**Robotic pool cleaner, mains-fed through a floating cable**

**Who and why**
- We supply pool cleaners to a large pool-equipment group, which reopens the price every year. Assembly must be quick, and the cost steady from year to year.
- The end user owns a private pool and wants floor, walls and waterline clean without brushing by hand.
- This is a middle-priced product. Cost matters, but leaks and returns cost more.

**Volume**
- 30,000 a year.

**What it must do**
- Clean a pool of up to 12 × 6 m in one cycle of 2.5 hours.
- Climb the walls to the waterline.
- Filter at least 14 m³/h, hold at least 4 litres of debris, and keep back grains of 0.15 mm.
- Let the owner empty the filter and change worn brushes without tools.

**Limits**
- Within 480 mm wide, 550 mm long and 310 mm high.
- At most 10.5 kg dry.

**What it connects to**
- The existing poolside box gives 30 V DC and 150 W.
- The existing floating cable is 18 m long and 6 mm across, with three cores. Its anchorage must bear a pull of 100 N.

**Loads and environment**
- Owners lift it out by a handle with 5 litres of water still inside: 140 N.
- It works in chlorinated or salt water, down to 4 m, with sand about, and stands in the sun between cycles.

**Safety**
- Electrical parts sealed to IP68.
- A 12 mm finger must not reach the pump's moving parts, even with the filter out.

**Design reasoning**

**What the pool asks for**

A 12 × 6 m pool has 72 m² of floor and, at a mean depth of 1.5 m, 54 m² of wall. A suction slot 245 mm wide moving at 0.27 m/s sweeps about 600 m² in 2.5 hours, nearly five passes. That allows timed moves without a map.

The hard load cases are few: 140 N at the handle, 100 N on the cable, 4 m of water on the seals, and a wall to climb. If everything but the electrics floods, and foam floats carry part of the weight, I estimate 7 N left in the water.

**The water's path sets the layout**

A filter bag behind a belly door means turning over a dripping machine. I put a rigid basket under a top lid instead. Water enters a slot behind the brush, rises in a flat duct at the front of the basket, passes a rubber flap and leaves through the mesh. Of the pump's 16 m³/h some 15 come this way, and the 245 × 26.5 mm duct carries them at 0.64 m/s, enough to lift sand. The basket's inner side area of about 203 cm² times a mean width of 238 mm gives 4.8 litres.

The pump could stand upright in the middle. Motor and duct are 180 mm long, and a 78 mm column of that length takes 0.9 litre from the filter. I lay the pump under a sloping well floor, with its axis rising 30° to the tail. The jet then helps twice: 4.4 kg/s at 1.8 m/s between the grille's bars gives up to 8 N, of which 4 N presses the robot on to the surface and 7 N pushes it forward. On a wall that at best carries its weight.

The four-bladed propeller has a pitch of about 62 mm, so at 2,800 rpm its pitch speed is 2.9 m/s. The flow needs 1.7 m/s through the throat, 59% of that. Sixteen guard bars round the inlet leave gaps of 7 to 8 mm, and the outlet grille's widest finger path is 9.7 mm.

**Two motors, two wheels, two half brushes**

Steering on the spot needs a drive on each side. Driving all four wheels adds belts or gears that work in sand, and the climb doesn't need their torque: 7 N at a radius of 107 mm is under 0.4 N m a wheel. Whether two driven tyres grip well enough is still open. The front wheels drive and the rear ones idle.

A gearmotor directly on each axle would leave the brush needing its own drive. Instead, each front wheel carries a moulded ring of 88 inner teeth. A 14-tooth pinion on a layshaft drives it, and a second 14-tooth pinion takes the brush off the same ring, 6.3 times as fast as the wheel. With the 42:32 first stage the reduction is 8.25, so a 200 rpm, 0.9 N m gearmotor gives 24 rpm and 0.9 × 8.25 × 0.85 = 6.3 N m. Allowing 10 N of drag on a brush half costs 10 × 0.051 × 6.3 = 3.2 N m at the ring, and the climb adds 0.4. At the 2 A current limit the wheel gets 9 N m, which is 102 N on a tooth of module 2, 8 mm wide: about 25 MPa in acetal. The teeth have extra backlash to pass sand.

One brush across the full width would tie the two drives together and fight every turn. Two halves avoid that, but leave 22 mm unbrushed in the middle, where only suction works. Each soft mat is slit and hooks into its core, so the owner peels it off in place.

The wheels run in plastic bushes on stub axles of 316 stainless steel, since ball bearings would rust and seize on grit. If one wheel takes the whole 140 N, 24 mm from its seat, the drilled and flatted root sees 3,360 N mm / 79 mm³ = 43 MPa.

**One dry box**

Three separately sealed motors would need three housings and wet connectors between them. I put both gearmotors, the pump motor and the board in one block of glass-filled PBT. It has three lip seals, a bonded seal under each motor screw, a sealed cable socket and one 3 mm O-ring squeezed to 2.3 mm, which is 23%. At 4 m the water presses on the base with 0.039 N/mm² × 33,600 mm² = 1.3 kN. Ribs under the base stiffen it, and eighteen screws at most 52 mm apart squeeze the ring. How far the base bows, and how much squeeze is left after creep, must be worked out before release.

With 30 V at the board, 80% duty would give the motors their 24 V, and the pump's 4.4 A and the wheels' usual 0.6 A each would draw 4.5 A, 135 W. But the long cable loses up to 3.5 V in each supply core, which leaves some 23 V, so the pump runs below its rated speed. When the wheels push hard, the controller slows the pump to stay within 5 A.

The cable is clamped under its guide on the front shelf, squeezed from 6 to 4.8 mm. From there it runs outside the well wall to a screw-locked plug at the tail. It crosses no moving joint.

**Making 30,000 a year**

That volume pays for injection moulds, so nearly every body piece is moulded, with 0.6° of draft and skins of 2 to 3 mm. Lid and upper shell are ASA, because they stand in the sun. Chassis, side plates and bottom cover are ABS. The basket and its duct are PP, which bends at the latch, and the gears are acetal. Axles and shafts are turned from bar, because a moulded 8 mm shaft would bend. The brush cores are cut from PVC tube, and mesh and flap are cut flat with dies. The holes along the pump's axis are drilled and reamed after moulding, so that motor, seal and duct share one line.

**Putting it together and opening it again**

The block is closed and tested with air before it gets its duct and propeller. It goes into the chassis from below, and the cable's plug screws on. The brushes follow from the front, gears and shafts from the sides, then the side plates with bushes and axles, then the pinions. Shell, handle, basket and lid go on from above, then the bottom cover from below and the wheels last.

For the owner, one button frees the lid, which stops at 104° while the basket lifts out by its grip. A finger on the latch parts basket and duct for emptying. At the foot, two teeth of the duct hook into the basket's floor. Plain slots would stay open by 0.3 to 0.6 mm round the teeth and let grains of 0.15 mm into the well, so each tooth sits in a blind pocket with 2 mm walls. The pockets cost two lifters in the mould, and the owner has to rinse the sand out of them.

**Check against the brief**

- Volume and quick assembly: not shown. The processes suit 30,000 a year, but mould cycles and the time to assemble, with 96 screws, have yet to be worked out.
- Pool in 2.5 hours: to be tested. The sweep is ample, but timed moves can miss corners.
- Wall and waterline: to be tested. It depends on the jet, the trim and at most 4 N of press. This is the least certain target. The front tyres' grip must be calculated with the jet at 23 V; if it falls short, the robot needs more foam.
- Flow of 14 m³/h: to be tested on the full cable, whose voltage drop slows the pump; I expect 16 at its rated speed. Lid liner and pump shroud shut the well by close fits, without seals, so some 6% of the flow enters there and never passes the brush or the basket, which leaves 15 m³/h filtered. At 23 V that drops to about 14.4, too close to 14 to rely on. The lid has no gasket; if the test finds less than 14, the liner must get one.
- Debris: met, 4.8 litres. Grains of 0.15 mm: missed in small part. The 100 micron cloth holds them, and the pockets for the duct's teeth are closed toward the well. But the joint round the basket's mouth can open to 0.2 mm, a gap of 0.1 mm plus 0.1 mm of play at teeth and latch. Before release this joint must be made tight with a soft seal some 850 mm long. Its softness and thickness have still to be worked out and tried, since a single latch, on a rim weakened by the mesh windows, has to squeeze it all round; the model doesn't have this seal. The duct's foot can let grains by too: the ribs under the lid leave it 0.3 mm of lift, and the gap of 0.13 mm round the inlet's spigot grows to 0.26 mm if the duct sits to one side. This joint must also be made tight before release; the model still has its gap.
- Filter without tools: met. Brushes without tools: to be tested, since the force that frees the mat's barbs is not known yet.
- Size: met, 422 mm over the front tyres, 487 mm from front tyres to tail rollers, 278 mm high.
- Mass: 9.5 kg estimated, to be weighed.
- Supply: to be tested. The controller is to hold the draw to 5 A, with less suction during hard pushes. At 30 V that is the whole 150 W, so its limit must be set lower by the error of its current sensing.
- Cable pull: to be tested on the clamp.
- Handle: to be tested. If the two screws that tie it to the chassis take all the load, each sees 70 N.
- IP68 at 4 m: to be tested. The lip seals run near sand and will set the block's life.
- Finger guard: met at inlet and outlet, with gaps of at most 8.2 and 9.7 mm against a 12 mm finger.
- Chlorine, salt, sand and sun: to be tested over a season.
- Cost: not costed, nor shown to stay steady from year to year. Both need suppliers' quotes.

design.py (build123d, millimetres) builds the pieces and their assembly, and ends with product, the parts list, where each made piece names the folder of its shop programs. Its other words: bodies: what moves as one, the first standing still; joins: how the copies of a body hold; joints: a tree, each at 0 in the pose drawn; after: joints that move first; holds_by: the pair that keeps a setting, or hand, or load; stops: copies that meet at the end of a range; couples: gears, screws, belts and cables; rolls: how it runs on the floor; springs: their two ends; cables: drawn only; order: each copy with the way it comes from, and how far; show: about six seconds of the product at work; comes_out: pulls right out; along: threaded on before the wire is fixed; limbs: a latch, tab or flap that bends as part of its piece; yearly: how many are made in a year; spec: the ratings, loads, sizes and flows of such a product; drives: what moves each axis. Part 1 of 4:

FILE: design.py
import math
from bisect import bisect_left
from functools import cache
from itertools import accumulate

from build123d import *


# ---------------------------------------------------------------- mouldings
WALL, SKIN = 2.5, 3  # SKIN: lid, shell and bottom cover
DRAFT = 0.6  # degrees
LEAN = math.tan(math.radians(DRAFT))
SEAM = 0.4  # between covers
FAR = 320  # cutters run out to here

# ---------------------------------------------------------------- axes, as (y, z)
WHEELBASE = 276
FRONT_R, FRONT_WIDTH, FRONT_TRACK = 107, 42, 380
REAR_R, REAR_WIDTH, REAR_TRACK = 96, 35, 378
FRONT_AXLE = (WHEELBASE / 2, FRONT_R)
REAR_AXLE = (-WHEELBASE / 2, REAR_R)
MODULE = 2
RING_TEETH, PINION_TEETH, LAY_TEETH, DRIVE_TEETH = 88, 14, 42, 32
BACKLASH = 0.4  # passes sand
BRUSH_ANGLE, LAY_ANGLE, DRIVE_ANGLE = 310, 195, 200  # from +y toward +z
PUMP_RISE = 30
OUTLET = (-222, 171)
HINGE = (-197.5, 249.5)
BUTTON_PIVOT = (139, 238)
ROLLER, ROLLER_X, ROLLER_D, ROLLER_WIDTH = (-230, 187), 91, 24, 8


def toward(start, length, angle):
    return (start[0] + length * math.cos(math.radians(angle)), start[1] + length * math.sin(math.radians(angle)))


RING_CENTRES = MODULE * (RING_TEETH - PINION_TEETH) / 2
BRUSH_AXIS = toward(FRONT_AXLE, RING_CENTRES, BRUSH_ANGLE)
LAY_AXIS = toward(FRONT_AXLE, RING_CENTRES, LAY_ANGLE)
DRIVE_AXIS = toward(LAY_AXIS, MODULE * (LAY_TEETH + DRIVE_TEETH) / 2, DRIVE_ANGLE)


# ---------------------------------------------------------------- screws that cut their own thread
BIG, MIDDLE, SMALL = 4.2, 3.5, 2.9
BIG_LONG, MIDDLE_LONG, SMALL_LONG = 16, 13, 9.5
PASS = 0.3  # a clearance hole is so much wider than its screw

# ---------------------------------------------------------------- lid
# The seam between lid and shell: y, its height on the centre line, and at DECK_X.
DECK_X = 160
DECK = [(-260, 239, 204), (-210, 245, 217), (-154, 249, 231), (-100, 250, 236), (-4, 244, 231), (66, 231, 218), (110, 220, 204), (173, 206, 192), (214, 197, 187), (260, 186, 180)]
LID_GAP = 1.5
# The crown: y, then heights at CROWN_X.
CROWN_X = (0, 60, 105, 140, 175)
CROWN = [(-230, 253, 249, 241, 231, 218), (-186, 259, 256, 249, 241, 228), (-111, 266, 264, 258, 251, 239), (-50, 267, 265, 260, 252, 240), (10, 265, 262, 257, 249, 236), (66, 257, 255, 250, 241, 225),
         (110, 247, 245, 242, 232, 211), (145, 235, 234, 231, 221, 201), (180, 219, 218, 216, 208, 192), (230, 194, 194, 193, 188, 177)]
CHANNEL_DEPTH = [(-230, 5.5, 5.5), (40, 5.5, 5.5), (110, 6.5, 9), (175, 8, 14), (230, 8, 14)]  # y, on the centre line, and at its bank
CHANNEL = [(0, -166), (52, -166), (66, -158), (85, -139), (90, -133), (93, -115), (100, -55), (106, 40), (106, 120), (98, 165), (92, 200), (90, 240), (60, 250), (0, 250)]
# The spine: y, half width at its foot, height of its foot, height of its ridge.
SPINE = [(-225, 80, 242, 255), (-186, 78, 246, 262.5), (-150, 73, 248, 269), (-90, 71, 248, 275), (-20, 70, 246, 278), (40, 67, 241, 276.5), (90, 61, 231, 270), (120, 54, 221, 261), (141, 46, 211, 252), (157, 36, 203, 239), (166, 26, 199, 225), (173, 12, 196, 205)]
HAND_HOLE = [(50, 177, 200), (91, 170.5, 12), (99, 225), (99, FAR)]
BADGE_Y, BADGE_THICK, BADGE_SINK = -163, 1.8, 1.2
BADGE = [(22, -16, 7), (15, 16, 7)]
BUTTON = [(30, 133, 5), (20, 157, 20), (8, 164, 12)]
BUTTON_GAP = 0.6
BUTTON_RIBS = [(141, 16), (147.5, 12), (153.5, 8)]  # y and half length
BUTTON_TRAVEL = 7  # degrees
HOOK_Y, HOOK_THICK, HOOK_HALF, TONGUE = 144, 3, 9, 5
CAM_RISE, CAM_HIGH = 58, 9  # the cam that pushes the hook back as the lid shuts
EAR_X, EAR, EYE_R = 10.5, 3.5, 3.6
LATCH_Z, LATCH_TOP, LATCH_SCREW, PLATE = 212, 233, (32, 134), 3
SPRING_Y, SPRING_D, SPRING_WIRE, SPRING_FITTED, SPRING_FREE = 154, 6, 0.6, 15, 21
PIN, TIGHT = 3, 0.03  # TIGHT: of a pin in glass-filled plastic
POST_SCREW, KNUCKLE_X, KNUCKLE, HINGE_EYE, GUSSET_X = (50, -171), 29.5, 5, 3.4, 32
POST_KNEE = toward(HINGE, 14, -18)  # the lid's edge swings under it
LID_OPEN = 104
STOP_R, STOP_ANGLE = 30, 6  # the post's stop pins run in arcs of the hinge arms
STOP = toward(HINGE, STOP_R, STOP_ANGLE)
TOE_HALF, TOE_DEEP = 10, 3.2  # the hinge post's toe lies under two lugs of the chassis
RAKE, CATCH_GAP = math.tan(math.radians(10)), 0.7  # a pull on the lid draws the catch in
RIM_Z, WELL_BACK = 197.5, -146  # the top of the well's end walls, and its rear face
LINER_X, LINER_Y, LINER_Z, LINER_RIB, SKIRT_WALL = 128.6, 127.5, 218.5, -100, 1.8
LINER_FOOT = RIM_Z + 0.1  # the pump's suction draws it down on the rim
HOLD_DOWNS = [(80, 96, 107, 213.9), (58, -128, -116, 208.6)]  # x, rear and front end, and foot of the ribs that keep the canister on its inlet
LINER_SCREWS = [(118, -112, 243), (118, 60, 230)]  # and the height of the lid's boss
DOME_X, DOME_VENT, DOME = 55, (0, 40), [(28, 243, 5), (56, 243, 30), (112, 222, 4)]  # over the canister's grip
LID_FLOAT, LID_FLOAT_PEGS = (108, -96, 25, 24), (60, -35)  # half width, rear and front edge, thickness
UNLATCH = 2.9  # the lid is fitted so far behind its place

# ---------------------------------------------------------------- upper shell
# Station by station from tail to nose: the lid's edge (x, y), the root of the wing (x, y, z), its lip (x, y, z).
SHELL = [
    ((0, -212.5), (0, -217, 203), (0, -225, 183)),
    ((45, -211.5), (45, -216, 203), (47, -224, 183)),
    ((85, -206), (86, -213, 204), (92, -224, 182)),
    ((112, -200), (115, -209, 206), (130, -228, 176)),
    ((124, -184), (130, -191, 214), (161, -219, 177)),
    ((132, -155), (138, -160, 226), (169, -178, 202)),
    ((140, -112), (149, -112, 224), (172, -120, 209)),
    ((147, -66), (156, -64, 202), (172, -68, 182)),
    ((153, -20), (160, -22, 166), (172, -24, 146)),
    ((157, 20), (161.5, 12, 132), (169, 8, 116)),
    ((159, 50), (162, 44, 126), (162.6, 40, 112)),
    ((160, 90), (162.2, 90, 140), (162.8, 90, 120)),
    ((160, 135), (162.2, 135, 160), (162.8, 135, 130)),
    ((159, 178), (162, 192, 172), (163, 202, 150)),
    ((137, 203), (148, 217, 176), (156, 227, 156)),
    ((100, 215), (102, 230, 180), (104, 238, 162)),
    ((50, 220), (50, 235, 182), (50, 242, 164)),
    ((0, 221), (0, 236, 182), (0, 243, 164)),
]
SKIRT_Z, TAIL_SEAM_Z, TAIL_TIP_Z = 119, 176, 166
SKIRT = [(-216, TAIL_TIP_Z), (-198, 190), (-166, 204), (-130, 205), (-100, 194), (-50, 156), (14, 111)]  # the wing's lower edge
BRIDGE_Z, HANDLE_X = 163, 86
COWL = ((-209, 62), (-226, 46))  # y and radius of the cowl over the outlet
SCOOP = [(201, 26, 14, 160.5), (205, 22, 34, 154), (213, 12, 48, 149), (226, -2, 66, 145), (245, -8, 80, 141)]  # z, y, half length, x of its floor
HATCH = [(30, -209.6), (58, -206.8), (86, -201, 2.5), (83, -181, 3), (108, -178, 12), (121, -164, 20), (129.3, -150, 8), (129.3, 150, 15), (97, 172, 10), (97, 206, 4), (HANDLE_X, 209), (HANDLE_X, FAR)]
SHELL_SCREWS = [(150, 124, 184), (150, 24, 184), (147, -115, 199)]  # and the height of the lug under each
HANDLE = [(204.5, 166), (206, 188), (216, 198), (231, 184), (238.5, 166)]  # section at the ends
HANDLE_BOW, HANDLE_SCREWS = 4, ((66, 223), (97, 223))
SOLE_SCREW, SOLE_RIBS = (149.5, 202, 154), (213.2, 229.6)  # ties the handle to the chassis
POD_SIDE = [(-233, 176.5), (-236.5, 184), (-234.5, 193), (-224, 204), (-216, 218), (-208, 231)]
POD_HALF, POD_TOP, POD_BACK, POD_SCREW = 11.5, 229, -197, (-189, 210)
POD_FOOT = Plane((0, POD_BACK, 177), x_dir=(1, 0, 0), z_dir=(0, LEAN, 1))
GUIDE, GUIDE_TOP, GUIDE_BORE = (60, 190), 208, 13
GUIDE_SCREWS, GUIDE_HEEL, GUIDE_RIB = [(GUIDE[0] + x, 162) for x in (-13, 13)], 138, 12
CABLE_D, CABLE_SQUEEZED, CLAMP_Z, CLAMP_X, CLAMP_THICK = 6, 4.8, 179, 8, 3.5

# ---------------------------------------------------------------- lower body
FLOOR_Z, FLOOR_KNEE, FLOOR_RISE, FLOOR = 15, 58, 8, 4
HULL_X = 156.5
HULL_TAIL = [(0, 0), (50, 0), (100, 2), (142, 5), (HULL_X, 14), (HULL_X, 48)]  # x, and how far the tail lies ahead of its middle there
HULL_SECTION = [(-158, 0), (-176, 5), (-194, 32), (-208, 74), (-217, 102)]  # y and height over the floor, on the centre line
HULL_TOP = (-227, 211)
CHEEK = [(150, FLOOR_Z, 100), (188, 22, 40), (212, 44, 40), (221, 80, 100), (228, FAR)]
COVER_X, COVER_Y, COVER_R, COVER_WIDE_Y = 149, 57, 22, -78
COVER_SEAM = [(COVER_WIDE_Y - 8, 44), (-150, 68, 60), (-178, 100, 40), (-194, 140)]
COVER_SCREWS = [(133.5, 46, 23.5), (104, -153, 166)]  # and the height of the boss over each
TAIL_TAB = (50, 74, -219.2, -216.8)
COVER_DRAINS = [(0, -166), (144, -134), (-144, -134)]
SKID = [(-150, 45.5), (-180, 50, 30), (-197, 78, 60), (-201.5, 122)]
SKID_X, SKID_WIDTH, CORNER_SKID = 73, 12, (138, 5)  # the corner skid's x, and how far it lies ahead of the others
RECESS = [(6, -1), (-55, 2, 200), (-85, 6.5, 80), (-114, 16, 60), (-146, 22, 6), (-157, -1)]  # y and depth of the pocket for the trolley's hook
RECESS_WIDTH, RECESS_RIB_X, RECESS_R, RECESS_VENT = 75, 17, 14, (0, -131)
WELL_X, WELL_OUT, WELL_FRONT = 127, 131, 130.7
BAY_X, BAY_OUT, BAY_Y = 141.3, 143.5, 133.5
SHELF_Z, SHELF_Y, TAIL_SHELF_Z, TAIL_Y = 186, 170, 190, -177
RAMP = [(-163, TAIL_SHELF_Z), (-16, 105, 40), (24, 92, 20), (42, 56, 40), (COVER_Y + 3, FLOOR_Z + FLOOR)]  # the well's floor over the motor block
WELL_TOP = [(134.8, RIM_Z), (131, RIM_Z), (110, 203), (66, 215), (0, 227), (-105, 229), (-120, 208), (-150, 205), (TAIL_Y + 1, 195)]
PLATE_SCREWS = [(185, 100), (100, 48), (-95, 85), (-150, 150)]
PLATE_IN, PLATE_OUT = 154, 158.5
PLATE_TOP = [(FAR, SKIRT_Z - SEAM), (176, SKIRT_Z - SEAM), (168, 134), (10, 134), (-40, 160), (-95, 198), (-125, 206), (-165, 205), (-194, 191), (-203, TAIL_SEAM_Z - SEAM), (-FAR, TAIL_SEAM_Z - SEAM)]
FLOAT, FLOAT_PEGS, FLOAT_THICK = (-100, 8, 102, 150), [(-72, 126), (-20, 126)], 18
INLET, SLOT, SLOT_TOP = (135, 70, 126.5), (122.5, 95.5, 122), 22  # half width, rear and front edge
SLOT_REBATE, FLOOR_SLOT, CHEEK_NOTCH = (1.4, 1.2), (39, 129.6), (146.5, 175, 197, 34)  # wide and deep; x, y; outer x, rear and front end, top
PLATE_RIBS = (114, 154)  # under the front axle
SLOT_SPIGOT, SPIGOT_WALL = 6, 1.5  # reaches up into the riser
CLIP_WIDE, CLIP_SPAN = 16, 44  # the inlet frame's clips, and the length of wall that bends with each
THIN = 2
SUPPORT_SCREW, SUPPORT_HALF, SUPPORT_R = (0, 137.5), 5, 29

# ---------------------------------------------------------------- wheels, gears and brushes
PADS, TREAD, RIDGE, SHOULDER, SIDEWALL, SPOKES = 18, 2.3, 0.5, 1.1, 7.5, 3
FRONT_TURN, REAR_TURN = 106, 65  # where a spoke points
STRETCH, CAP_CATCH, CAP_LEG = 0.002, 5.2, 6  # of tyres on their rims; the hub cap's two legs
TYRE_THICK, TYRE_LIP, LUG_WIDE, LUG_LONG = 5, 2.5, 8, 5  # a lip on each side of the rim, and a lug between each two pads
BACK_SCREWS, BACK_SEAT = [toward((0, 0), 52, 360 / SPOKES * (k + 0.5)) for k in range(SPOKES)], -8
BACK_GAP, BACK_RIB, BACK_VENT = 2, 1.2, 16  # the dish stands off the tyre on ribs, and its ring is notched: air and water pass
HUB, CAP_D = (-20.7, 6), 25  # the hub's ends, from the wheel's middle
AXLE_D, SHAFT_D, SHAFT_BODY, PLAY, FIT = 12, 8, 10, 0.3, 0.05
BUSH_PLAY = 0.15  # of a journal in its bush, which closes as it is pressed into a moulded seat
AXLE_JOURNAL, SHAFT_JOURNAL = AXLE_D - BUSH_PLAY, SHAFT_D - BUSH_PLAY
SHAFT_FLAT, BODY_FLAT, AXLE_FLAT = 3, 4.1, 4  # from the axis
WASHER, SPIGOT, SPIGOT_D, AXLE_BOSS, AXLE_SCREW, AXLE_TAP = 2, 14, 10, 17, 5, 13
AXLE_TUBE, TUBE_RING = 26, 6  # behind the rear axle, a tube of the side plate stands in a ring of the chassis
AXLE_SEAT = -24  # the side plate's hub ends here, from the wheel's middle
GUARD_R = 102
FACE, PINION_HUB, DRIVE_FLAT = 8, 16, 16  # the gears' width, and the length of the flats in pinion and drive gear
GEAR_X, PINION_X, BOSS_IN, BOSS_OUT, LAY_BOSS = 135.5, 169, 149, 167, 133.5
DRIVE_BUSH_X = GEAR_X + FACE + 2.3
SHOULDER_X, GROOVE_X, SHAFT_END = BOSS_IN - 1.2, BOSS_OUT + PINION_HUB + 1.4, 187
PINION_FLAT_X = BOSS_OUT + 1.1
AXLE_FROM, AXLE_SHOULDER, AXLE_TO = AXLE_SEAT - SPIGOT + 0.5, AXLE_SEAT + WASHER, HUB[1] + 1 + PLAY
CLIP_GROOVE, CLIP_THICK, GROOVE_WIDE = 6, 0.7, 0.8  # DIN 6799
BRUSH_R, BRUSH_CORE, CORE_WALL, BRUSH_FROM, BRUSH_LONG = 50.8, 56, 3, 11, 126
LAYSHAFT_FROM, LAYSHAFT_SHOULDER, BRUSH_SHAFT_FROM, BRUSH_GROOVE_X = LAY_BOSS - 4.5, LAY_BOSS + 1.2, 1, BOSS_IN - 1.9
BRUSH_JOURNAL, BRUSH_SHOULDER = 6, 8.4
KEY_WIDE, KEY_LONG = 6, 5  # the caps' keys in the core
BRUSH_RIBS, BRUSH_VENT, BRUSH_VENT_PCD = 6, 10, 35  # of each cap; the core floods and drains through a hole between each two ribs
BLADES, BLADE, NOTCH_PITCH, NOTCH_WIDE, NOTCH_DEEP = 20, 1.8, 26, 4, 10
MAT, MAT_SLIT, TAB_LONG, TABS = 3, 2, 20, [BRUSH_LONG / 2 + 38 * k for k in (-1, 0, 1)]  # the mat's tabs hook into slots of the core

# ---------------------------------------------------------------- canister
CAN_X, CAN_Y, CAN_TOP, CAN_FOOT, COLLAR = 122.5, 93.4, 212, 26, 7
CAN_FLOOR = [(-138, 196, 8), (-128, 182, 20), (-12, 115, 6), (30, 102, 6), (50, 66, 6), (66, 33, 10), (84, CAN_FOOT + 0.2, 10)]
CAN_WINDOWS, CAN_BAR, MESH = 4, 6, 0.3
RISER_OUTLET, FLAP_PEGS, FLAP, SIDE_BAR_Z = (112, 160, 196), (-80, 0, 80), 1.5, 128
BARB_Y, BARB_HALF, BARB_TOP, TAB_HALF, TAB_LIFT = 62, 6, 214.2, 12, 5  # the canister's latch, and the degrees by which a finger lifts it
LATCH_ROOT = CAN_Y - 7
TOOTH_X, TOOTH_HALF, TOOTH_Y = 70, 7, 90.3  # the canister's foot hangs on two teeth of the riser
FLAP_HOLE, FLAP_PEG = 3, (2.9, 7, 0.8)  # the peg, and its head across and high
RISER_RIBS, FLAP_PEG_Z = (-75, -25, 25, 75), RISER_OUTLET[2] + 5.5

# ---------------------------------------------------------------- motor block, in its own frame, whose floor is the seal's face
BLOCK_TILT, BLOCK_WALL, DRIVE_HEIGHT = 15, 3, 21
BLOCK_X, BLOCK_WAIST, BLOCK_FRONT, BLOCK_ROOF = 110.8, 86, 23, 37
FLANGE, BASE, CORD, CORD_SQUEEZED = 3.5, 3.8, 3, 2.3
BLOCK_SCREWS = [(24, 30), (72, 30), (114, 26), (117.8, -22.5), (96, -67), (93, -92), (93, -135), (72, -157), (26, -157)]
BLOCK_TIES, TIE_LONG = (270, 270, 225, 180, 132, 180, 180, 90, 90), 12  # the way from each screw's boss to the wall, in degrees
BASE_RIB, BASE_RIB_HIGH, BASE_RIBS_X, BASE_RIBS_Y = 2.4, 5, (16, 64), (-14, -50, -83, -126)  # under the base
BLOCK_MOUNTS = [(-32, 24), (-114, 4.5)]
DUCT_LONG, DUCT_R, GUARD_LONG, GUARD_FOOT, GUARD_BARS = 105, 29.5, 33, 27, 16
DUCT_SEAT, DUCT_SCREWS = 7, [toward((0, 0), 21, 90 * k) for k in range(4)]  # bosses of the housing carry the duct
SHROUD, SHROUD_LONG, GUARD_FROM = [(35, -36.5, 38), (47, 43.2)], 40, DUCT_SEAT + WALL  # its top meets the well's floor
GRILLE_R, GRILLE_DEEP, GRILLE_SPOKES, FLARE = 36.5, 7, 16, 0.1
PUMP_D, PUMP_LONG, PUMP_PCD, PUMP_SCREW = 60, 72, 38, 4
PUMP_SHAFT, PROP_FROM, PROP_MIDDLE, PROP_TO, PROP_BLADES = 6, 29, 39, 44, 4
PUMP_FLAT, PROP_SEAT = 2.3, 6.5  # two flats drive the propeller, whose bore is straight for this length
GEARMOTOR_X, GEARMOTOR_D, GEARBOX_LONG, CAN_LONG, OUTPUT_LONG, GEARMOTOR_PCD = 107.3, 36, 33, 57, 27.3, 28
SEAL_D, SEAL_WIDE = 16, 7  # DIN 3760
SEAL_SEAT = BLOCK_X + 0.4  # the pad under the gearmotor's screws
SLANT = PUMP_RISE - BLOCK_TILT  # of the pump's face to the slide that forms it
PILOT_D, PILOT_LONG = SEAL_D - 0.1, 2  # each motor's pilot centres in the bore of its seal, on the dry side
SEAL_BOSS = PILOT_LONG + SEAL_WIDE + 0.5
SCREW_SEAL = 1.2  # a bonded seal lies under the head of each motor screw
PROP_SECTIONS = [(5, 3.6, 3.2), (12, 6.8, 4.8), (20, 10.5, 5.2), (29, 12.5, 4.6)]  # radius, half the chord as seen along the axis, half its rise
PUMP_FACE = -BLOCK_WALL
PUMP_END = PUMP_FACE - PUMP_LONG
SOCKET_X, SOCKET_D, SOCKET_FLAT, SOCKET_BACK, SOCKET_NOSE, PLUG_END = 68, 13, 5.5, -10, 12, 48  # the cable's screw-locked connector
SOCKET_RING = (15, 1.5, 1.15)  # its O-ring: bore, cord, and depth of the groove
BOARD, BOARD_AT, BOARD_THICK, BOARD_HOLES, BOARD_HOLE = (48, 104), (57, -85, 7), 1.6, (38, 94), 3.2
PLUGS = {"J1": (-4, -27, 3.96), "J2": (-16, 6, 3.96), "J3": (6, 44, 2.5), "J4": (-9, 44, 2.5)}  # first pin and pitch; JST VH and XH

SLOPE = Plane((0, FLOOR_KNEE, FLOOR_Z), x_dir=(1, 0, 0), z_dir=(0, *toward((0, 0), 1, 90 - FLOOR_RISE)))  # the bottom cover's floor
GRIP = Plane((0, SLOT[1] + 12, CAN_TOP - 1.9), x_dir=(0, *toward((0, 0), 1, -20)), z_dir=(1, 0, 0))  # x runs down the canister's grip
BLOCK_ORIGIN = toward(DRIVE_AXIS, DRIVE_HEIGHT, 270 - BLOCK_TILT)
BLOCK = Location((0, *BLOCK_ORIGIN), (-BLOCK_TILT, 0, 0))
PUMP = Location((0, *toward(OUTLET, DUCT_LONG, -PUMP_RISE)), (90 - PUMP_RISE, 0, 0))  # on the block's rear face, z toward the outlet
PUMP_IN_BLOCK = BLOCK.inverse() * PUMP
MOUTH = Plane(Location((0, 0, DUCT_LONG), (PUMP_RISE, 0, 0)))  # upright in the robot


# ================================================================ shapes that many pieces share
def between(rows, at):
    """The row at a place, on curves through the given rows that never overshoot them."""
    k = max(0, min(len(rows) - 2, sum(r[0] <= at for r in rows) - 1))
    step = rows[k + 1][0] - rows[k][0]
    t = (at - rows[k][0]) / step

    def slope(j, i):
        rates = [(b[i] - a[i]) / (b[0] - a[0]) for a, b in zip(rows[max(j - 1, 0):j + 1], rows[max(j - 1, 0) + 1:j + 2])]
        return 2 * rates[0] * rates[-1] / (rates[0] + rates[-1]) if rates[0] * rates[-1] > 0 else 0

    return [(1 + 2 * t) * (1 - t) ** 2 * rows[k][i] + t * (1 - t) ** 2 * step * slope(k, i) + t * t * (3 - 2 * t) * rows[k + 1][i] + t * t * (t - 1) * step * slope(k + 1, i) for i in range(1, len(rows[0]))]


def steps(first, last, count):
    return [first + (last - first) * k / (count - 1) for k in range(count)]


def along(poles, per=2):
    """Points on the smooth curve that these poles pull, from the first to the last."""
    p = [Vector(q) for q in poles]
    p = [p[0] * 2 - p[1], *p, p[-1] * 2 - p[-2]]
    weights = [((1 - t) ** 3, 3 * t**3 - 6 * t * t + 4, -3 * t**3 + 3 * t * t + 3 * t + 1, t**3) for t in steps(0, 1, per + 1)[:-1]]
    return [sum((q * (w / 6) for q, w in zip(p[k:k + 4], ws)), Vector()) for k in range(len(p) - 3) for ws in weights] + [p[-2]]


def both_sides(half):
    """An outline that starts and ends on the centre line, with its mirror image."""
    half = [Vector(p) for p in half]
    return half + [Vector(-p.X, p.Y, p.Z) for p in half[-2:0:-1]]


def loop(poles):
    return Wire([Edge.make_bspline(poles, list(range(len(poles) + 1)), 3, periodic=True)])


def grown(poles, by):
    """A counter-clockwise outline, moved outward in plan."""
    ways = [(poles[(k + 1) % len(poles)] - p).normalized() + (p - poles[k - 1]).normalized() for k, p in enumerate(poles)]
    return [p + Vector(w.Y, -w.X).normalized() * (by * min(2 / w.length, 1.2)) for p, w in zip(poles, ways)]


def skin(stations, wall=0.0, count=12):
    """A smooth solid. Each station is a line of poles from its flat bottom to its flat top; they go round the right side from tail to nose. With wall: the room inside."""
    fine = list(zip(*(along(s, 30) for s in stations)))
    run = [0, *accumulate(sum((q - p).length for p, q in zip(a, b)) for a, b in zip(fine, fine[1:]))]
    rings = [both_sides(fine[min(bisect_left(run, s), len(fine) - 1)]) for s in steps(0, run[-1], count)]  # at even steps: a loft through uneven ones bulges
    wires = []
    for k, ring in enumerate(rings):
        under, over = rings[max(k - 1, 0)], rings[min(k + 1, len(rings) - 1)]
        out = [(ring[(j + 1) % len(ring)] - ring[j - 1]).cross(over[j] - under[j]).normalized() for j in range(len(ring))]
        poles = [p - n * wall for p, n in zip(ring, out)]
        if k in (0, len(rings) - 1):
            up = (ring[len(ring) // 4] - ring[0]).cross(ring[len(ring) // 2] - ring[0]).normalized()
            poles = [p - up * ((p - ring[0]).dot(up) - (wall if k == 0 else -wall)) for p in poles]
        wires.append(loop(poles))
    return Solid.make_loft(wires)


def outline(points, plane=Plane.XY):
    """A closed outline of lines; a third number rounds that corner."""
    corners = [(Vector(p[0], p[1]), p[2] if len(p) > 2 else 0) for p in points]
    ends = []
    for k, (p, r) in enumerate(corners):
        a, b = (corners[k - 1][0] - p).normalized(), (corners[(k + 1) % len(corners)][0] - p).normalized()
        half = math.acos(max(-1, min(1, a.dot(b)))) / 2
        ends.append([p + a * (r / math.tan(half)), p + (a + b).normalized() * (r / math.sin(half) - r), p + b * (r / math.tan(half))] if r else [p])
    edges = []
    for k, e in enumerate(ends):
        edges += [Edge.make_three_point_arc(*e)] if len(e) == 3 else []
        edges.append(Edge.make_line(e[-1], ends[(k + 1) % len(ends)][0]))
    return plane.from_local_coords(Wire(edges))


def offset_points(points, by):
    """The corners of a counter-clockwise outline after its sides have moved outward."""
    moved = []
    for k, p in enumerate(points):
        a, b = (Vector(*p[:2]) - Vector(*points[k - 1][:2])).normalized(), (Vector(*points[(k + 1) % len(points)][:2]) - Vector(*p[:2])).normalized()
        shift = Vector(a.Y + b.Y, -a.X - b.X) * (by / (1 + a.dot(b)))
        radius = [max(p[2] + by * math.copysign(1, a.cross(b).Z), 0.4)] if len(p) > 2 and p[2] else []
        moved.append((p[0] + shift.X, p[1] + shift.Y, *radius))
    return moved


def mirrored(half):
    """Corners of the right side, from tail to nose, and then those of the left."""
    return [*half, *((-p[0], *p[1:]) for p in reversed(half))]


def oblong(x0, x1, y0, y1, r=0):
    return [(x0, y0, r), (x1, y0, r), (x1, y1, r), (x0, y1, r)]


def prism(points, start, end, plane=Plane.XY, draft=0.0):
    """An outline drawn out along the plane's normal. With draft it narrows from start to end."""
    first = outline(points, plane.offset(start))
    if not draft:
        return Solid.extrude(Face(first), plane.z_dir * (end - start))
    return Solid.make_loft([first, outline(offset_points(points, -abs(end - start) * math.tan(math.radians(draft))), plane.offset(end))], True)


def block(x0, x1, y0, y1, z0, z1):
    return Solid.make_box(abs(x1 - x0), abs(y1 - y0), abs(z1 - z0), Plane((min(x0, x1), min(y0, y1), min(z0, z1))))


def peg(at, d, start, end, plane=Plane.XY, draft=DRAFT):
    """A round boss or hole along the plane's normal, d across at start, that narrows toward end."""
    base = Plane(plane.from_local_coords((*at, start)), x_dir=plane.x_dir, z_dir=plane.z_dir * math.copysign(1, end - start))
    length = abs(end - start)
    return Solid.make_cone(d / 2, d / 2 - length * math.tan(math.radians(draft)), length, base) if draft else Solid.make_cylinder(d / 2, length, base)


def boss(at, screw, mouth, root, plane=Plane.XY):
    """A drafted boss with the pilot hole of a thread-forming screw."""
    return peg(at, 2 * screw, mouth, root, plane, -DRAFT) - peg(at, round(0.8 * screw, 1), mouth, root, plane, 0.5)


def bush_seat(at, d, mouth, end, plane=Plane.YZ):
    """A drafted bore that grips a bush of diameter d."""
    return peg(at, d + 0.02, mouth, end, plane, 0.52)


def turned(points):
    """A section of (radius, z) corners, spun about z."""
    return Solid.revolve(Face(outline(points, Plane.XZ)), 360, Axis.Z)


def pair(shape):
    return [shape, shape.mirror(Plane.YZ)]


def side_cut(curve, corners, x0=-FAR, x1=FAR):
    """A smooth curve in side view, closed by straight lines and drawn across."""
    on = lambda points: [(x0, *p) for p in points]
    return Solid.extrude(Face(Wire([Edge.make_spline(on(curve)), *Wire.make_polygon(on([curve[-1], *corners, curve[0]]), False).edges()])), (x1 - x0, 0, 0))


def arched(sections, foot):
    """The solid under a surface that is given as lines of points across it."""
    wires = []
    for points in sections:
        a, b = Vector(points[0]), Vector(points[-1])
        top = Edge.make_spline(points, parameters=[p[0] * 1.0 for p in points])
        wires.append(Wire([top, *Wire.make_polygon([b, (b.X, b.Y, foot), (a.X, a.Y, foot), a], False).edges()]))
    return Solid.make_loft(wires)


# ================================================================ the skin
def deck_z(x, y):
    middle, side = between(DECK, y)
    return middle + (side - middle) * (x / DECK_X) ** 2


@cache
def deck(drop=0.0):
    return arched([[(x, y, deck_z(x, y) - drop) for x in (-200, 0, 200)] for y in steps(DECK[0][0], DECK[-1][0], 14)], 60)


def crown_z(x, y):
    heights = between(CROWN, y)
    return between([(-CROWN_X[1], heights[1]), *zip(CROWN_X, heights)], abs(x))[0]


def channel_z(x, y):
    middle, bank = between(CHANNEL_DEPTH, y)
    return crown_z(x, y) - middle - (bank - middle) * (x / CROWN_X[2]) ** 2


@cache
def crown(drop=0.0, height=crown_z):
    return arched([[(x, y, height(x, y) - drop) for x in steps(-CROWN_X[-1], CROWN_X[-1], 9)] for y in steps(CROWN[0][0], CROWN[-1][0], 14)], 120)


@cache
def spine(wall=0.0):
    wires = []
    for t in steps(0, 1, 22):
        y = SPINE[0][0] + (SPINE[-1][0] - SPINE[0][0]) * (1 - (1 - t) ** 2 * 0.85 - (1 - t) * 0.15)
        half, foot, ridge = between(SPINE, y)
        fall = math.atan((between(SPINE, y - 0.5)[2] - between(SPINE, y + 0.5)[2]))
        half, high = half - wall, ridge - foot - wall * math.cos(fall)
        side = [(half, 0), (0.93 * half, 0.42 * high), (0.78 * half, 0.8 * high), (0.36 * half, high)]
        poles = [Vector(x, y - wall * math.sin(fall), foot + z) for x, z in side + [(-x, z) for x, z in reversed(side)]]
        top = Edge.make_bspline(poles, [0, 0, 0, 0, 1, 2, 3, 4, 5, 5, 5, 5], 3)
        down = Vector(0, 0, -25 - wall)
        wires.append(Wire([top, *Wire.make_polygon([poles[-1], poles[-1] + down, poles[0] + down, poles[0]], False).edges()]))
    return Solid.make_loft(wires)


def channel(wall=0.0):
    """The plan of the hollow on each side of the spine, with sloping banks."""
    poles = both_sides(CHANNEL)
    level = lambda by, z: loop([Vector(p.X, p.Y, z(p)) for p in grown(poles, by + 0.45 * wall)])
    at = lambda height, rise: lambda p: height(p.X, min(p.Y, CROWN[-1][0])) + rise - wall
    return Solid.make_loft([level(-10, lambda p: 150), level(-9, at(channel_z, -3)), level(4, at(crown_z, 4)), level(5, lambda p: 300)], True)


def lid_rim(wall=0.0):
    """The lid's edge, which rolls in toward the crown."""
    stations = []
    for (x, y), _, _ in SHELL:
        y = max(y, min(y + 3.5, -197))
        at = lambda inward, z: (x * (1 - inward / 150), y * (1 - inward / 170), z)
        z = deck_z(x, y)
        stations.append([at(-6, 168), at(-3, z - 12), at(0, z), at(2.5, z + 9), at(8, z + 16), at(17, z + 24), at(22, 288)])
    return skin(stations, wall, 26)


@cache
def lid_body(wall=0.0):
    top = (crown(wall) - (channel(wall) - crown(wall, channel_z))) + spine(wall)
    return top & lid_rim(wall)


def shell_stations():
    stations = []
    for (x, y), root, lip in SHELL:
        edge, root, lip = Vector(x, y, deck_z(x, y)), Vector(root), Vector(lip)
        shoulder = Vector(lip.X + 0.12 * (root.X - lip.X), lip.Y + 0.12 * (root.Y - lip.Y), root.Z + 0.45 * (lip.Z - root.Z))
        out = Vector(x / DECK_X, (y / 200) ** 3).normalized()
        foot = Vector(lip.X, lip.Y, 98) + out * (1.3 * LEAN * (lip.Z - 98))
        above = edge + (edge - root).normalized() * 8
        stations.append([foot, lip, shoulder, root + (shoulder - root) * 0.25, root, root + (edge - root) * 0.2, edge, above, Vector(above.X, above.Y, 268) - out * 4])
    return stations


def cowl(wall=0.0):
    (y0, r0), (y1, r1) = COWL
    section = [(0, -y0 - 14), (r0 - wall, -y0 - 14), (r0 - wall, -y0 - 0.4 * wall), (r1 - 0.4 * wall, -y1 - wall, 5), (0, -y1 - wall + 0.5)]
    return turned(section).moved(Location((0, 0, OUTLET[1]), (90, 0, -90)))


def scoop(wall=0.0):
    lens = lambda z, y, half, x: Wire([Edge.make_ellipse(half + wall, 172 - x + wall, Plane((172, y, z - wall), x_dir=(0, 1, 0), z_dir=(0, 0, 1)))])
    return Solid.make_loft([lens(z, *between(SCOOP, z)) for z in (SCOOP[0][0] + (SCOOP[-1][0] - SCOOP[0][0]) * t**1.5 for t in steps(0, 1, 7))])


@cache
def shell_body(wall=0.0):
    return (skin(shell_stations(), wall, 30) + cowl(wall)).cut(*pair(scoop(wall))) & deck(LID_GAP + wall)


def floor_z(y):
    return FLOOR_Z + (FLOOR_KNEE - y) * math.tan(math.radians(FLOOR_RISE))


@cache
def tub(wall=0.0):
    """The lower body before its nose is trimmed."""
    stations = []
    rows = [(y, over, None) for y, over in HULL_SECTION] + [(HULL_TOP[0], None, HULL_TOP[1])]
    plan = [(x, ahead, True) for x, ahead in HULL_TAIL] + [*((HULL_X, y, False) for y in (-60, 20, 140, 230, 260)), (HULL_X, 290, False), (80, 290, False), (0, 290, False)]
    for x, ahead, tail in plan:
        station = []
        for k, (y, over, top) in enumerate(rows):
            y = y + ahead if tail else ahead
            over = over if tail or k > 2 else (0, 1, 10)[k]
            z = top or floor_z(y) + over
            tuck = (7, 0.5)[k] if k < 2 else 0
            station.append((x * (1 + ((z - FLOOR_Z) * LEAN - tuck) / HULL_X), y + (4 * k if ahead == 290 else 0), z))
        stations.append(station)
    return skin(stations, wall, 30)


@cache
def hull(wall=0.0):
    return tub(wall) & cheek(wall)


def cheek(wall=0.0):
    """The side view of the front: flat floor and the round nose beside the brush."""
    corners = [(-FAR, FLOOR_Z), *CHEEK, (-FAR, FAR)]
    return prism(offset_points(corners, -wall), -FAR, FAR, Plane.YZ)


# ================================================================ lid, catch and hinge
def hand_hole(wall=0.0):
    """Its rim leans in toward the top, like the lid's edge."""
    return prism(offset_points(mirrored(HAND_HOLE), wall - 1.3), 185, 235, draft=-5)


def button_plan(gap=0.0):
    return prism(offset_points(mirrored(BUTTON), gap + 0.2), 215, 270, draft=DRAFT)


def badge_place():
    ridge = lambda y: between(SPINE, y)[2]
    return Location((0, BADGE_Y, ridge(BADGE_Y) - 0.2 - BADGE_SINK), (math.degrees(math.atan((ridge(BADGE_Y + 10) - ridge(BADGE_Y - 10)) / 20)), 0, 0))


def lid_room():
    bosses = [*(b for *at, z in LINER_SCREWS for b in pair(boss(at, SMALL, z, 265))), *pair(boss(LATCH_SCREW, SMALL, LATCH_TOP, 265))]
    return lid_body(SKIN).cut(hand_hole(SKIN), *bosses)


def badge_seat():
    return prism(offset_points(mirrored(BADGE), 0.2), 0, 10).moved(badge_place())


def make_lid():
    with BuildPart() as lid:
        add(lid_body() - deck())
        add(hand_hole(), mode=Mode.SUBTRACT)
        add(lid_room(), mode=Mode.SUBTRACT)
        add(button_plan(BUTTON_GAP), mode=Mode.SUBTRACT)
        add(badge_seat(), mode=Mode.SUBTRACT)
    return lid.part


def make_badge():
    with BuildPart() as badge:
        add(prism(mirrored(BADGE), 0, BADGE_THICK))
        fillet(badge.edges().group_by(Axis.Z)[-1], 1)
    return badge.part


def tongue_z(y):
    """The raked underside of the shelf's tongue."""
    return SHELF_Z - WALL - (HOOK_Y + HOOK_THICK + 0.4 - y) * RAKE


def catch_eye():
    rear, front = HOOK_Y - 1, HOOK_Y + HOOK_THICK + 0.2
    return prism([(rear, tongue_z(rear) - CATCH_GAP), (front, tongue_z(front) - CATCH_GAP), (front, SHELF_Z + 4), (rear, SHELF_Z + 4)], -TONGUE - 0.5, TONGUE + 0.5, Plane.YZ)


def make_button():
    y, z = BUTTON_PIVOT
    catch = SHELF_Z - WALL - CATCH_GAP
    with BuildPart() as button:
        add(spine(-0.4) & button_plan())
        add([spine(-1.2) & prism(oblong(-half, half, at - 1.2, at + 1.2, 1.1), 225, 265, draft=DRAFT) for at, half in BUTTON_RIBS])
        add(spine(WALL - 0.4).cut(
            prism(oblong(-HOOK_HALF, HOOK_HALF, HOOK_Y, HOOK_Y + HOOK_THICK), LATCH_Z + PLATE, 260, draft=-0.5),
            *pair(prism([(y - EYE_R, z - EYE_R, EYE_R - 0.2), (y + EYE_R, z - EYE_R, EYE_R - 0.2), (y + EYE_R + 0.3, 260), (y - EYE_R - 0.3, 260)], EAR_X - 1, EAR_X + EAR + 1, Plane.YZ)
                  & prism(oblong(EAR_X + 0.1, EAR_X + EAR - 0.1, y - 9, y + 9), z - 5, 261, draft=-DRAFT)),
            peg((0, SPRING_Y), SPRING_D + 0.4, LATCH_Z + PLATE + SPRING_FITTED, 260, draft=-DRAFT) - peg((0, SPRING_Y), 2.8, 220, 260),
        ), mode=Mode.SUBTRACT)
        add(block(-15, 15, 160, FAR, 0, 227), mode=Mode.SUBTRACT)  # blunts the cap's front edge
        add(prism(oblong(-HOOK_HALF, HOOK_HALF, HOOK_Y, HOOK_Y + HOOK_THICK), LATCH_Z + PLATE, catch - 5.5, draft=0.5))  # the hook's leg
        add(prism([(HOOK_Y + 0.9, catch - 5.6), (HOOK_Y + 5, catch - 5.6), (HOOK_Y + 5, catch - 1), (HOOK_Y + HOOK_THICK - 0.2, catch - 1)], -20, 20, Plane.YZ), mode=Mode.SUBTRACT)  # its lead-in
        add(catch_eye(), mode=Mode.SUBTRACT)
        add(peg((0, SPRING_Y), SPRING_D - 2 * SPRING_WIRE - 0.4, LATCH_Z + PLATE + SPRING_FITTED + 0.5, LATCH_Z + PLATE + SPRING_FITTED - 2) - peg((0, SPRING_Y), 2.8, 220, 260))
        add(peg(BUTTON_PIVOT, PIN + 0.2, -EAR_X - EAR - 1, EAR_X + EAR + 1, Plane.YZ, 0), mode=Mode.SUBTRACT)
    return button.part


def make_catch_frame():
    y, z = BUTTON_PIVOT
    x = EAR_X + EAR + PLAY
    swing = (z - LATCH_Z) * math.tan(math.radians(BUTTON_TRAVEL))
    with BuildPart() as frame:
        add(prism(mirrored([(LATCH_SCREW[0] + 5.5, LATCH_SCREW[1] - 5.5, 4), (LATCH_SCREW[0] + 5.5, LATCH_SCREW[1] + 6, 4), (8, SPRING_Y + 5, 4)]), LATCH_Z, LATCH_Z + PLATE))
        add(pair(prism([(y - 5, LATCH_Z + 1), (y + 5, LATCH_Z + 1), (y + EYE_R, z + EYE_R, EYE_R - 0.4), (y - EYE_R, z + EYE_R, EYE_R - 0.4)], x - 1, x + EAR + 1, Plane.YZ)
                 & prism(oblong(x, x + EAR + 0.4, y - 9, y + 9), LATCH_Z, z + 9, draft=0.55)))
        add(peg((0, SPRING_Y), SPRING_D - 2 * SPRING_WIRE - 0.4, LATCH_Z + 1, LATCH_Z + PLATE + 2.5))
        add(peg((0, SPRING_Y), 2, 200, 230, draft=0), mode=Mode.SUBTRACT)
        add(block(-HOOK_HALF - 0.5, HOOK_HALF + 0.5, HOOK_Y - swing, HOOK_Y + HOOK_THICK + 0.02, 200, 230), mode=Mode.SUBTRACT)  # its ends stop the button
        add(pair(prism(oblong(x, x + PLATE, HOOK_Y - 1, HOOK_Y + 5, 1), LATCH_Z + 1, SHELF_Z, draft=DRAFT)))  # the lid rests on these legs
        add(pair(peg(LATCH_SCREW, 9.6, LATCH_Z + 1, LATCH_TOP)))  # cups that reach up to the lid's bosses
        add(pair(peg(LATCH_SCREW, 6.6, LATCH_Z, LATCH_TOP - PLATE) + peg(LATCH_SCREW, SMALL + PASS, 200, 240, draft=0)), mode=Mode.SUBTRACT)
        add(peg(BUTTON_PIVOT, PIN - FIT, -30, 30, Plane.YZ, 0), mode=Mode.SUBTRACT)
    return frame.part


def make_spring():
    with BuildPart() as spring:
        with BuildSketch():
            Circle(SPRING_D / 2)
            Circle(SPRING_D / 2 - SPRING_WIRE, mode=Mode.SUBTRACT)
        extrude(amount=SPRING_FITTED)
    return spring.part


def liner_body(wall=0.0):
    """A shallow hood with a dome, or the room under it."""
    foot, side = LINER_FOOT, SKIRT_WALL if wall else 0
    hood = prism(oblong(side - LINER_X, LINER_X - side, WELL_BACK + side, LINER_Y - side, 3 - side), foot - wall, LINER_Z - wall, draft=DRAFT)
    profile = offset_points([(DOME[0][0] - 1, LINER_Z - 6), (DOME[-1][0] + 1, LINER_Z - 6), *reversed(DOME)], -wall)
    return hood + (prism(profile, -FAR, FAR, Plane.YZ) & prism(oblong(wall - DOME_X, DOME_X - wall, 0, FAR), LINER_Z - 9, 250, draft=1))


def hinge_arm():
    """The side view of an arm of the liner, from the hinge along its lower edge."""
    y, z = HINGE
    return [(y - HINGE_EYE, z), (y - 9, z - STOP_R - 4.5), (WELL_BACK + 0.3, LINER_FOOT + 0.2), (WELL_BACK + 1, LINER_FOOT + 0.2), (WELL_BACK + 1, LINER_Z - 1), (LINER_RIB, LINER_Z - 1), (LINER_RIB, LINER_Z + 22), (WELL_BACK, z + 3),
            (STOP[0], STOP[1] + 6), (y + 0.5, z + 2.9)]


def stop_arc(start, end):
    """The way of a stop pin through a hinge arm; the lid is open at its lower end"""
    first, last = STOP_ANGLE + 1, STOP_ANGLE - LID_OPEN + math.degrees(PLAY / 2 / STOP_R)
    arc = Edge.make_three_point_arc(*(toward(HINGE, STOP_R, angle) for angle in (first, (first + last) / 2, last)))
    return Solid.extrude(Plane.YZ.offset(start).from_local_coords(SlotArc(arc, PIN + PLAY, mode=Mode.PRIVATE).face()), (end - start, 0, 0))


def make_lid_liner():
    """Shuts the filter well, so that the pump draws through the inlet, holds the canister down and carries the lid on its hinge"""
    x, foot = KNUCKLE_X + KNUCKLE + PLAY, LINER_FOOT
    arcs = pair(stop_arc(x - 1, x + KNUCKLE + 1))
    with BuildPart() as liner:
        add(liner_body())
        add(block(0.2 - LINER_X, LINER_X - 0.2, LINER_Y - 4, WELL_TOP[0][0] + 0.7, foot, foot + THIN))  # lies over the well's front wall
        for at in (WELL_BACK + 1.6, LINER_RIB):  # cross ribs
            add(prism(mirrored([(LINER_X - 3, LINER_Z - 1), (x + 25, LINER_Z + 23)]), -at - 3, -at + 3, Plane.XZ) & prism(oblong(-FAR, FAR, at - 1.25, at + 1.25), LINER_Z - 1, 250, draft=DRAFT))
        arm = prism(hinge_arm(), x - 1, x + KNUCKLE + 1, Plane.YZ) + peg(HINGE, 2 * HINGE_EYE - 0.1, x - 1, x + KNUCKLE + 1, Plane.YZ, 0)
        add(pair(arm & prism(oblong(x + 0.3, x + KNUCKLE, -FAR, FAR), RIM_Z, 260, draft=DRAFT)))
        add([cup for *at, top in LINER_SCREWS for cup in pair(peg(at, 10, LINER_Z - 1, top))])
        add(pair(peg(LID_FLOAT_PEGS, 2 * BIG, LINER_Z + 14, LINER_Z - 1, draft=-DRAFT) - peg(LID_FLOAT_PEGS, 5, LINER_Z + 14, LINER_Z)))
        add(liner_body(THIN), mode=Mode.SUBTRACT)
        add([rib for at, rear, front, z in HOLD_DOWNS for rib in pair(prism(oblong(at - 0.8, at + 0.8, rear, front), z, LINER_Z - 1, draft=-1))])
        add([*arcs, peg(DOME_VENT, 2, LINER_Z, 250, draft=0)], mode=Mode.SUBTRACT)
        add([h for *at, top in LINER_SCREWS for h in pair(peg(at, 6.6, LINER_Z - 3, top - PLATE) + peg(at, SMALL + PASS, LINER_Z, 260, draft=0))], mode=Mode.SUBTRACT)
        add(peg(HINGE, PIN + 0.2, -60, 60, Plane.YZ, 0), mode=Mode.SUBTRACT)
    return liner.part


def make_lid_float():
    half, rear, front, thick = LID_FLOAT
    with BuildPart() as foam:
        add(prism(oblong(-half, half, rear, front, 8), 0, thick, draft=1.5))
        add(pair(peg(LID_FLOAT_PEGS, 2 * BIG - 0.2, -1, thick + 1, draft=1)), mode=Mode.SUBTRACT)
    return foam.part

def make_hinge_post():
    y, z = HINGE
    foot, x, knee = POST_SCREW[1], KNUCKLE_X + KNUCKLE, POST_KNEE
    with BuildPart() as post:
        add(prism(oblong(-POST_SCREW[0] - 5, POST_SCREW[0] + 5, foot - 5, WELL_BACK - SEAM, 3), TAIL_SHELF_Z, TAIL_SHELF_Z + PLATE))
        web = prism([(foot - 5, TAIL_SHELF_Z + 1), (foot - 1.4, TAIL_SHELF_Z + 1), (knee[0] + 1.6, knee[1] + 1.4, 5), (y + 0.6, z + 1.9), (y - 0.6, z - 1.9), (knee[0] - 1.6, knee[1] - 1.4, 1.5)], -40, 40, Plane.YZ)
        web &= prism(oblong(-x - 0.5, x + 0.5, -FAR, 0), TAIL_SHELF_Z, z + 2, draft=DRAFT)
        add(web - block(-KNUCKLE_X, KNUCKLE_X, -FAR, y + 4, 0, FAR))
        gusset = prism([(foot - 3, TAIL_SHELF_Z + 1), (WELL_BACK - TOE_DEEP - SEAM, TAIL_SHELF_Z + 1), (WELL_BACK - TOE_DEEP - 0.6, RIM_Z - 1), (STOP[0] + 2, STOP[1] - 4), (knee[0] + 1, knee[1] - 3)], 0, FAR, Plane.YZ)
        add(pair(gusset & prism(oblong(GUSSET_X - 1.5, GUSSET_X + 1.5, -FAR, 0), TAIL_SHELF_Z, z, draft=DRAFT)))
        add(pair(peg(HINGE, 2 * HINGE_EYE, KNUCKLE_X, x + 0.7, Plane.YZ, 0)))
        column = prism([(STOP[0] - 4.4, TAIL_SHELF_Z + 1), (STOP[0] + 4.4, TAIL_SHELF_Z + 1), (STOP[0] + 3.7, STOP[1] + 4, 3.5), (STOP[0] - 3.7, STOP[1] + 4, 3.5)], 0, FAR, Plane.YZ)
        add(pair(column & prism(oblong(KNUCKLE_X - 0.6, x + 0.4, -FAR, 0), TAIL_SHELF_Z, z + 9, draft=DRAFT)))  # these carry the stop pins
        add(pair(peg(POST_SCREW, 2 * SMALL, TAIL_SHELF_Z + 10, TAIL_SHELF_Z + 1, draft=-DRAFT)))
        add(pair(peg(POST_SCREW, 0.8 * SMALL, TAIL_SHELF_Z, TAIL_SHELF_Z + 11, draft=0.5)), mode=Mode.SUBTRACT)
        add([peg(at, PIN - TIGHT, -60, 60, Plane.YZ, 0) for at in (HINGE, STOP)], mode=Mode.SUBTRACT)
    return post.part


# ================================================================ upper shell and what it carries
def outlet_way(gap=0.0, length=40):
    """The duct's mouth, drawn back along the pump's axis."""
    return Solid.extrude(Face(Wire([Edge.make_circle(GRILLE_R + WALL + gap, MOUTH)])).moved(Location((0, 0, 20))), (0, 0, -length - 20)).moved(PUMP)


def pod_front(gap=0.0):
    """A tail bracket as seen from behind."""
    return offset_points([(-POD_HALF, 150), (POD_HALF, 150), (POD_HALF - 0.6, 214, 40), (6, POD_TOP, 7), (-6, POD_TOP, 7), (0.6 - POD_HALF, 214, 40)], gap)


def shell_openings():
    return [
        side_cut(SKIRT, [(30, SKIRT_Z), (FAR, SKIRT_Z), (FAR, 0), (-FAR, 0), (-FAR, TAIL_TIP_Z)]),
        prism(mirrored([(118, 150), (118, TAIL_TIP_Z - 0.2), (102, TAIL_SEAM_Z, 10)]), 190, FAR, Plane.XZ),
        prism([(-BAY_X - 1, 0), (BAY_X + 1, 0), (BAY_X - 1, BRIDGE_Z, 35), (1 - BAY_X, BRIDGE_Z, 35)], -FAR, -176, Plane.XZ),  # over the brush
        outlet_way(SEAM),
        *pair(prism(pod_front(PLAY), -POD_BACK, FAR, Plane.XZ).moved(Location((ROLLER_X, 0, 0)))),
        prism(offset_points(mirrored(HATCH), 0.8), 150, 270, draft=DRAFT),
    ]


def shell_room():
    bosses = [boss(at, BIG, z, 240) for *at, z in SHELL_SCREWS] + [boss(HANDLE_SCREWS[1], BIG, BRIDGE_Z + PLATE + 4, 200), boss((ROLLER_X, POD_SCREW[0]), SMALL, POD_SCREW[1], 245)]
    return shell_body(SKIN).cut(*(b for one in bosses for b in pair(one)))


def make_shell():
    with BuildPart() as shell:
        add(shell_body())
        add(shell_room(), mode=Mode.SUBTRACT)
        for opening in shell_openings():
            add(opening, mode=Mode.SUBTRACT)
    return shell.part


def handle_bar(wall=0.0):
    wires = []
    for x in steps(-HANDLE_X + wall, HANDLE_X - wall, 5):
        bow = HANDLE_BOW * (1 - (x / HANDLE_X) ** 2)
        corners = offset_points([(HANDLE[0][0] - 0.3, 155), (HANDLE[4][0] + 4.5, 155), (*HANDLE[3], 25), (*HANDLE[2], 8), (*HANDLE[1], 8)], -wall)
        wires.append(outline([(p[0] + bow, *p[1:]) for p in corners], Plane.YZ.offset(x)))
    return Solid.make_loft(wires) & prism(oblong(-HANDLE_X + wall + 0.1, HANDLE_X - wall - 0.1, 150, 300), 150, 210, draft=DRAFT)


def handle_notches():
    """The sole's ribs run on through the handle's ends"""
    return [notch for y in SOLE_RIBS for notch in pair(prism(oblong(HANDLE_X - 5, HANDLE_X + 2, y - 2, y + 2), BRIDGE_Z, BRIDGE_Z + 11.6, draft=1))]


def make_handle():
    with BuildPart() as handle:
        add(handle_bar())
        add(handle_bar(WALL).cut(*pair(boss(HANDLE_SCREWS[0], BIG, BRIDGE_Z + PLATE + 4, 200))), mode=Mode.SUBTRACT)
        split(bisect_by=Plane.XY.offset(BRIDGE_Z + PLATE))
        add(handle_notches(), mode=Mode.SUBTRACT)
    return handle.part


def screw_cup(at, seat, top, foot):
    """A cup that sinks a screw's head: its outside, and the room for head and shank."""
    return peg(at, 13.5, top, foot, draft=-DRAFT), peg(at, 9, seat, foot - 6, draft=-DRAFT) + peg(at, BIG + PASS, seat - 1, top + 1, draft=0)


def make_handle_sole():
    rear, front, (x, y, z) = HANDLE[0][0], HANDLE[4][0], SOLE_SCREW
    half = [(35, rear + HANDLE_BOW - 0.4, 300), (HANDLE_X, rear), (HANDLE_X, 211.2), (x - 12, y - 4, 20), (x + 4.5, y - 4, 4), (x + 4.5, y + 4.5, 4), (x - 14, y + 19, 20), (105, 232, 20), (HANDLE_X, 233), (HANDLE_X, front), (35, front + HANDLE_BOW - 0.4, 300)]
    with BuildPart() as sole:
        add(prism(mirrored(half), BRIDGE_Z, BRIDGE_Z + PLATE))
        for at, end in zip(SOLE_RIBS, ((x - 3, y - 1.5), (x - 3, y + 3))):  # ribs that run from arm to arm
            start = (HANDLE_X + 1.5, at)
            ridge = mirrored([(HANDLE_X + 3, BRIDGE_Z + 1), (HANDLE_X + 3, BRIDGE_Z + 10.9), (HANDLE_X - 6, BRIDGE_Z + 10.9), (HANDLE_SCREWS[0][0], BRIDGE_Z + 14)])
            add(prism(ridge, -at - 3, -at + 3, Plane.XZ) & prism(oblong(-HANDLE_X - 2.5, HANDLE_X + 2.5, at - 1.35, at + 1.35), BRIDGE_Z + 1, 180, draft=DRAFT))
            along_arm = Vector(end) - Vector(start)
            rib = Plane((*start, BRIDGE_Z + 1), x_dir=along_arm, z_dir=(0, 0, 1))
            side = prism([(0, 0), (along_arm.length, 0), (along_arm.length, 6), (along_arm.length / 2, 10), (0, 10)], -3, 3, Plane(rib.origin, rib.x_dir, -rib.y_dir))
            add(pair(side & prism(oblong(0.2, along_arm.length + 2, -1.3, 1.3), 0, 14, rib, DRAFT)))
        add([b for to in (z + 0.15, BRIDGE_Z + 7) for b in pair(peg((x, y), 2 * BIG + 0.2, BRIDGE_Z + 1, to))])
        add(pair(peg((x, y), 0.8 * BIG, z, BRIDGE_Z + 8, draft=0.5)), mode=Mode.SUBTRACT)
        for at in HANDLE_SCREWS:
            cup, room = screw_cup(at, BRIDGE_Z + 4, BRIDGE_Z + PLATE + 4, BRIDGE_Z + 1)
            add(pair(cup))
            add(pair(room) + pair(peg(at, 2 * BIG + 1.2, BRIDGE_Z + PLATE + 4, 180, draft=-DRAFT)), mode=Mode.SUBTRACT)
    return sole.part


def pod(wall=0.0):
    curve = [(y + wall, z - 0.5 * wall * (z > 195)) for y, z in POD_SIDE]
    side = side_cut(curve, [(curve[-1][0], 240), (POD_BACK + wall, 240), (POD_BACK + wall, 170), (curve[0][0], 170)], -20, 20)
    return side & prism(pod_front(-wall), -POD_BACK - wall, 240, Plane.XZ, DRAFT)


def make_tail_bracket():
    y, z = POD_SCREW
    tab = prism(oblong(-10.3, 10.3, z - PLATE - 0.35, z + 0.3), 226, -y - 5, Plane.XZ, DRAFT)
    with BuildPart() as bracket:
        add(pod())
        fillet([e for e in bracket.edges() if e.center().Y < -205 and e.center().Z > 180 and e.geom_type != GeomType.LINE and abs(e.center().X) + (e.center().Z > 225) * 9 > 3 and e.bounding_box().max.Y < -205], 2)
        add(pod(THIN) - tab, mode=Mode.SUBTRACT)
        add(tab & block(-9, 9, POD_BACK - 1, 0, 0, FAR))
        split(bisect_by=POD_FOOT)
        add(prism([(-1.6, y - 1.6, 1.5), (1.6, y - 1.6, 1.5), (1.7, y + 9), (-1.7, y + 9)], z - 5, z + 1), mode=Mode.SUBTRACT)
        add(prism(oblong(-ROLLER_WIDTH / 2 - 0.7, ROLLER_WIDTH / 2 + 0.7, 170, ROLLER[1] + ROLLER_D / 2 + 1.5, 4), 215, 245, Plane.XZ, -DRAFT), mode=Mode.SUBTRACT)
        add(peg(ROLLER, PIN - FIT, -20, 20, Plane.YZ, 0), mode=Mode.SUBTRACT)
    return bracket.part


def make_roller():
    r, w, hub = ROLLER_D / 2, ROLLER_WIDTH / 2, POD_HALF - THIN - 1.2
    half = [(PIN / 2 + 0.12, hub), (2.8, hub), (3, 1.2), (r - 3.6, 1.2), (r - 3.2, w), (r, w, 3)]
    with BuildPart() as roller:
        add(turned(half + [(p[0], -p[1], *p[2:]) for p in reversed(half)]))
    return roller.part


def clamp_screws():
    return [(GUIDE[0] + side * CLAMP_X, CLAMP_Z) for side in (1, -1)]


def make_cable_guide():
    """The floating cable runs through it, and is clamped on a saddle under it."""
    (x, y), ((x0, row), (x1, _)), top = GUIDE, GUIDE_SCREWS, SHELF_Z + PLATE
    saddle, face = y - CABLE_SQUEEZED / 2, y + CABLE_SQUEEZED / 2
    with BuildPart() as guide:
        add(prism([(x - 11, GUIDE_HEEL, 4), (x + 11, GUIDE_HEEL, 4), (x1 + 7, row, 12), (x + 12, y + 3, 2), (x - 12, y + 3, 2), (x0 - 7, row, 12)], SHELF_Z, top))
        add(turned([(0, SHELF_Z), (10.6, SHELF_Z), (10.5, top + 1), (9, GUIDE_TOP, 1), (0, GUIDE_TOP)]).moved(Location(GUIDE)))
        ridge = prism([(GUIDE_HEEL + 1, top - 1), (y - 5, top - 1), (y - 5, top + GUIDE_RIB), (row, top + GUIDE_RIB), (GUIDE_HEEL + 1.1, top + 2)], 0, FAR, Plane.YZ)
        add([ridge & prism(oblong(at - 1.2, at + 1.2, 0, FAR), SHELF_Z, GUIDE_TOP, draft=DRAFT) for at in (x - 5.5, x + 5.5)])
        add([peg(GUIDE, GUIDE_BORE, top, GUIDE_TOP + 1, draft=-DRAFT), peg(GUIDE, GUIDE_BORE, GUIDE_TOP - 0.6, GUIDE_TOP + 0.3, draft=-45), peg(GUIDE, CABLE_D + 0.6, SHELF_Z, top + 1, draft=0)], mode=Mode.SUBTRACT)
        add(prism(oblong(x - CLAMP_X, x + CLAMP_X, saddle - PLATE, saddle + 0.1), SHELF_Z + 0.5, CLAMP_Z - 6, draft=DRAFT))
        add([prism(oblong(at - SMALL, at + SMALL, face - 9, face + 0.05), SHELF_Z + 0.5, CLAMP_Z - 4, draft=DRAFT) for at, _ in clamp_screws()])
        add([peg(at, 0.8 * SMALL, -face - 1, 10 - face, Plane.XZ, 0.5) for at in clamp_screws()] + [peg(at, BIG + PASS, 180, top + 1, draft=0) for at in GUIDE_SCREWS], mode=Mode.SUBTRACT)
    return guide.part
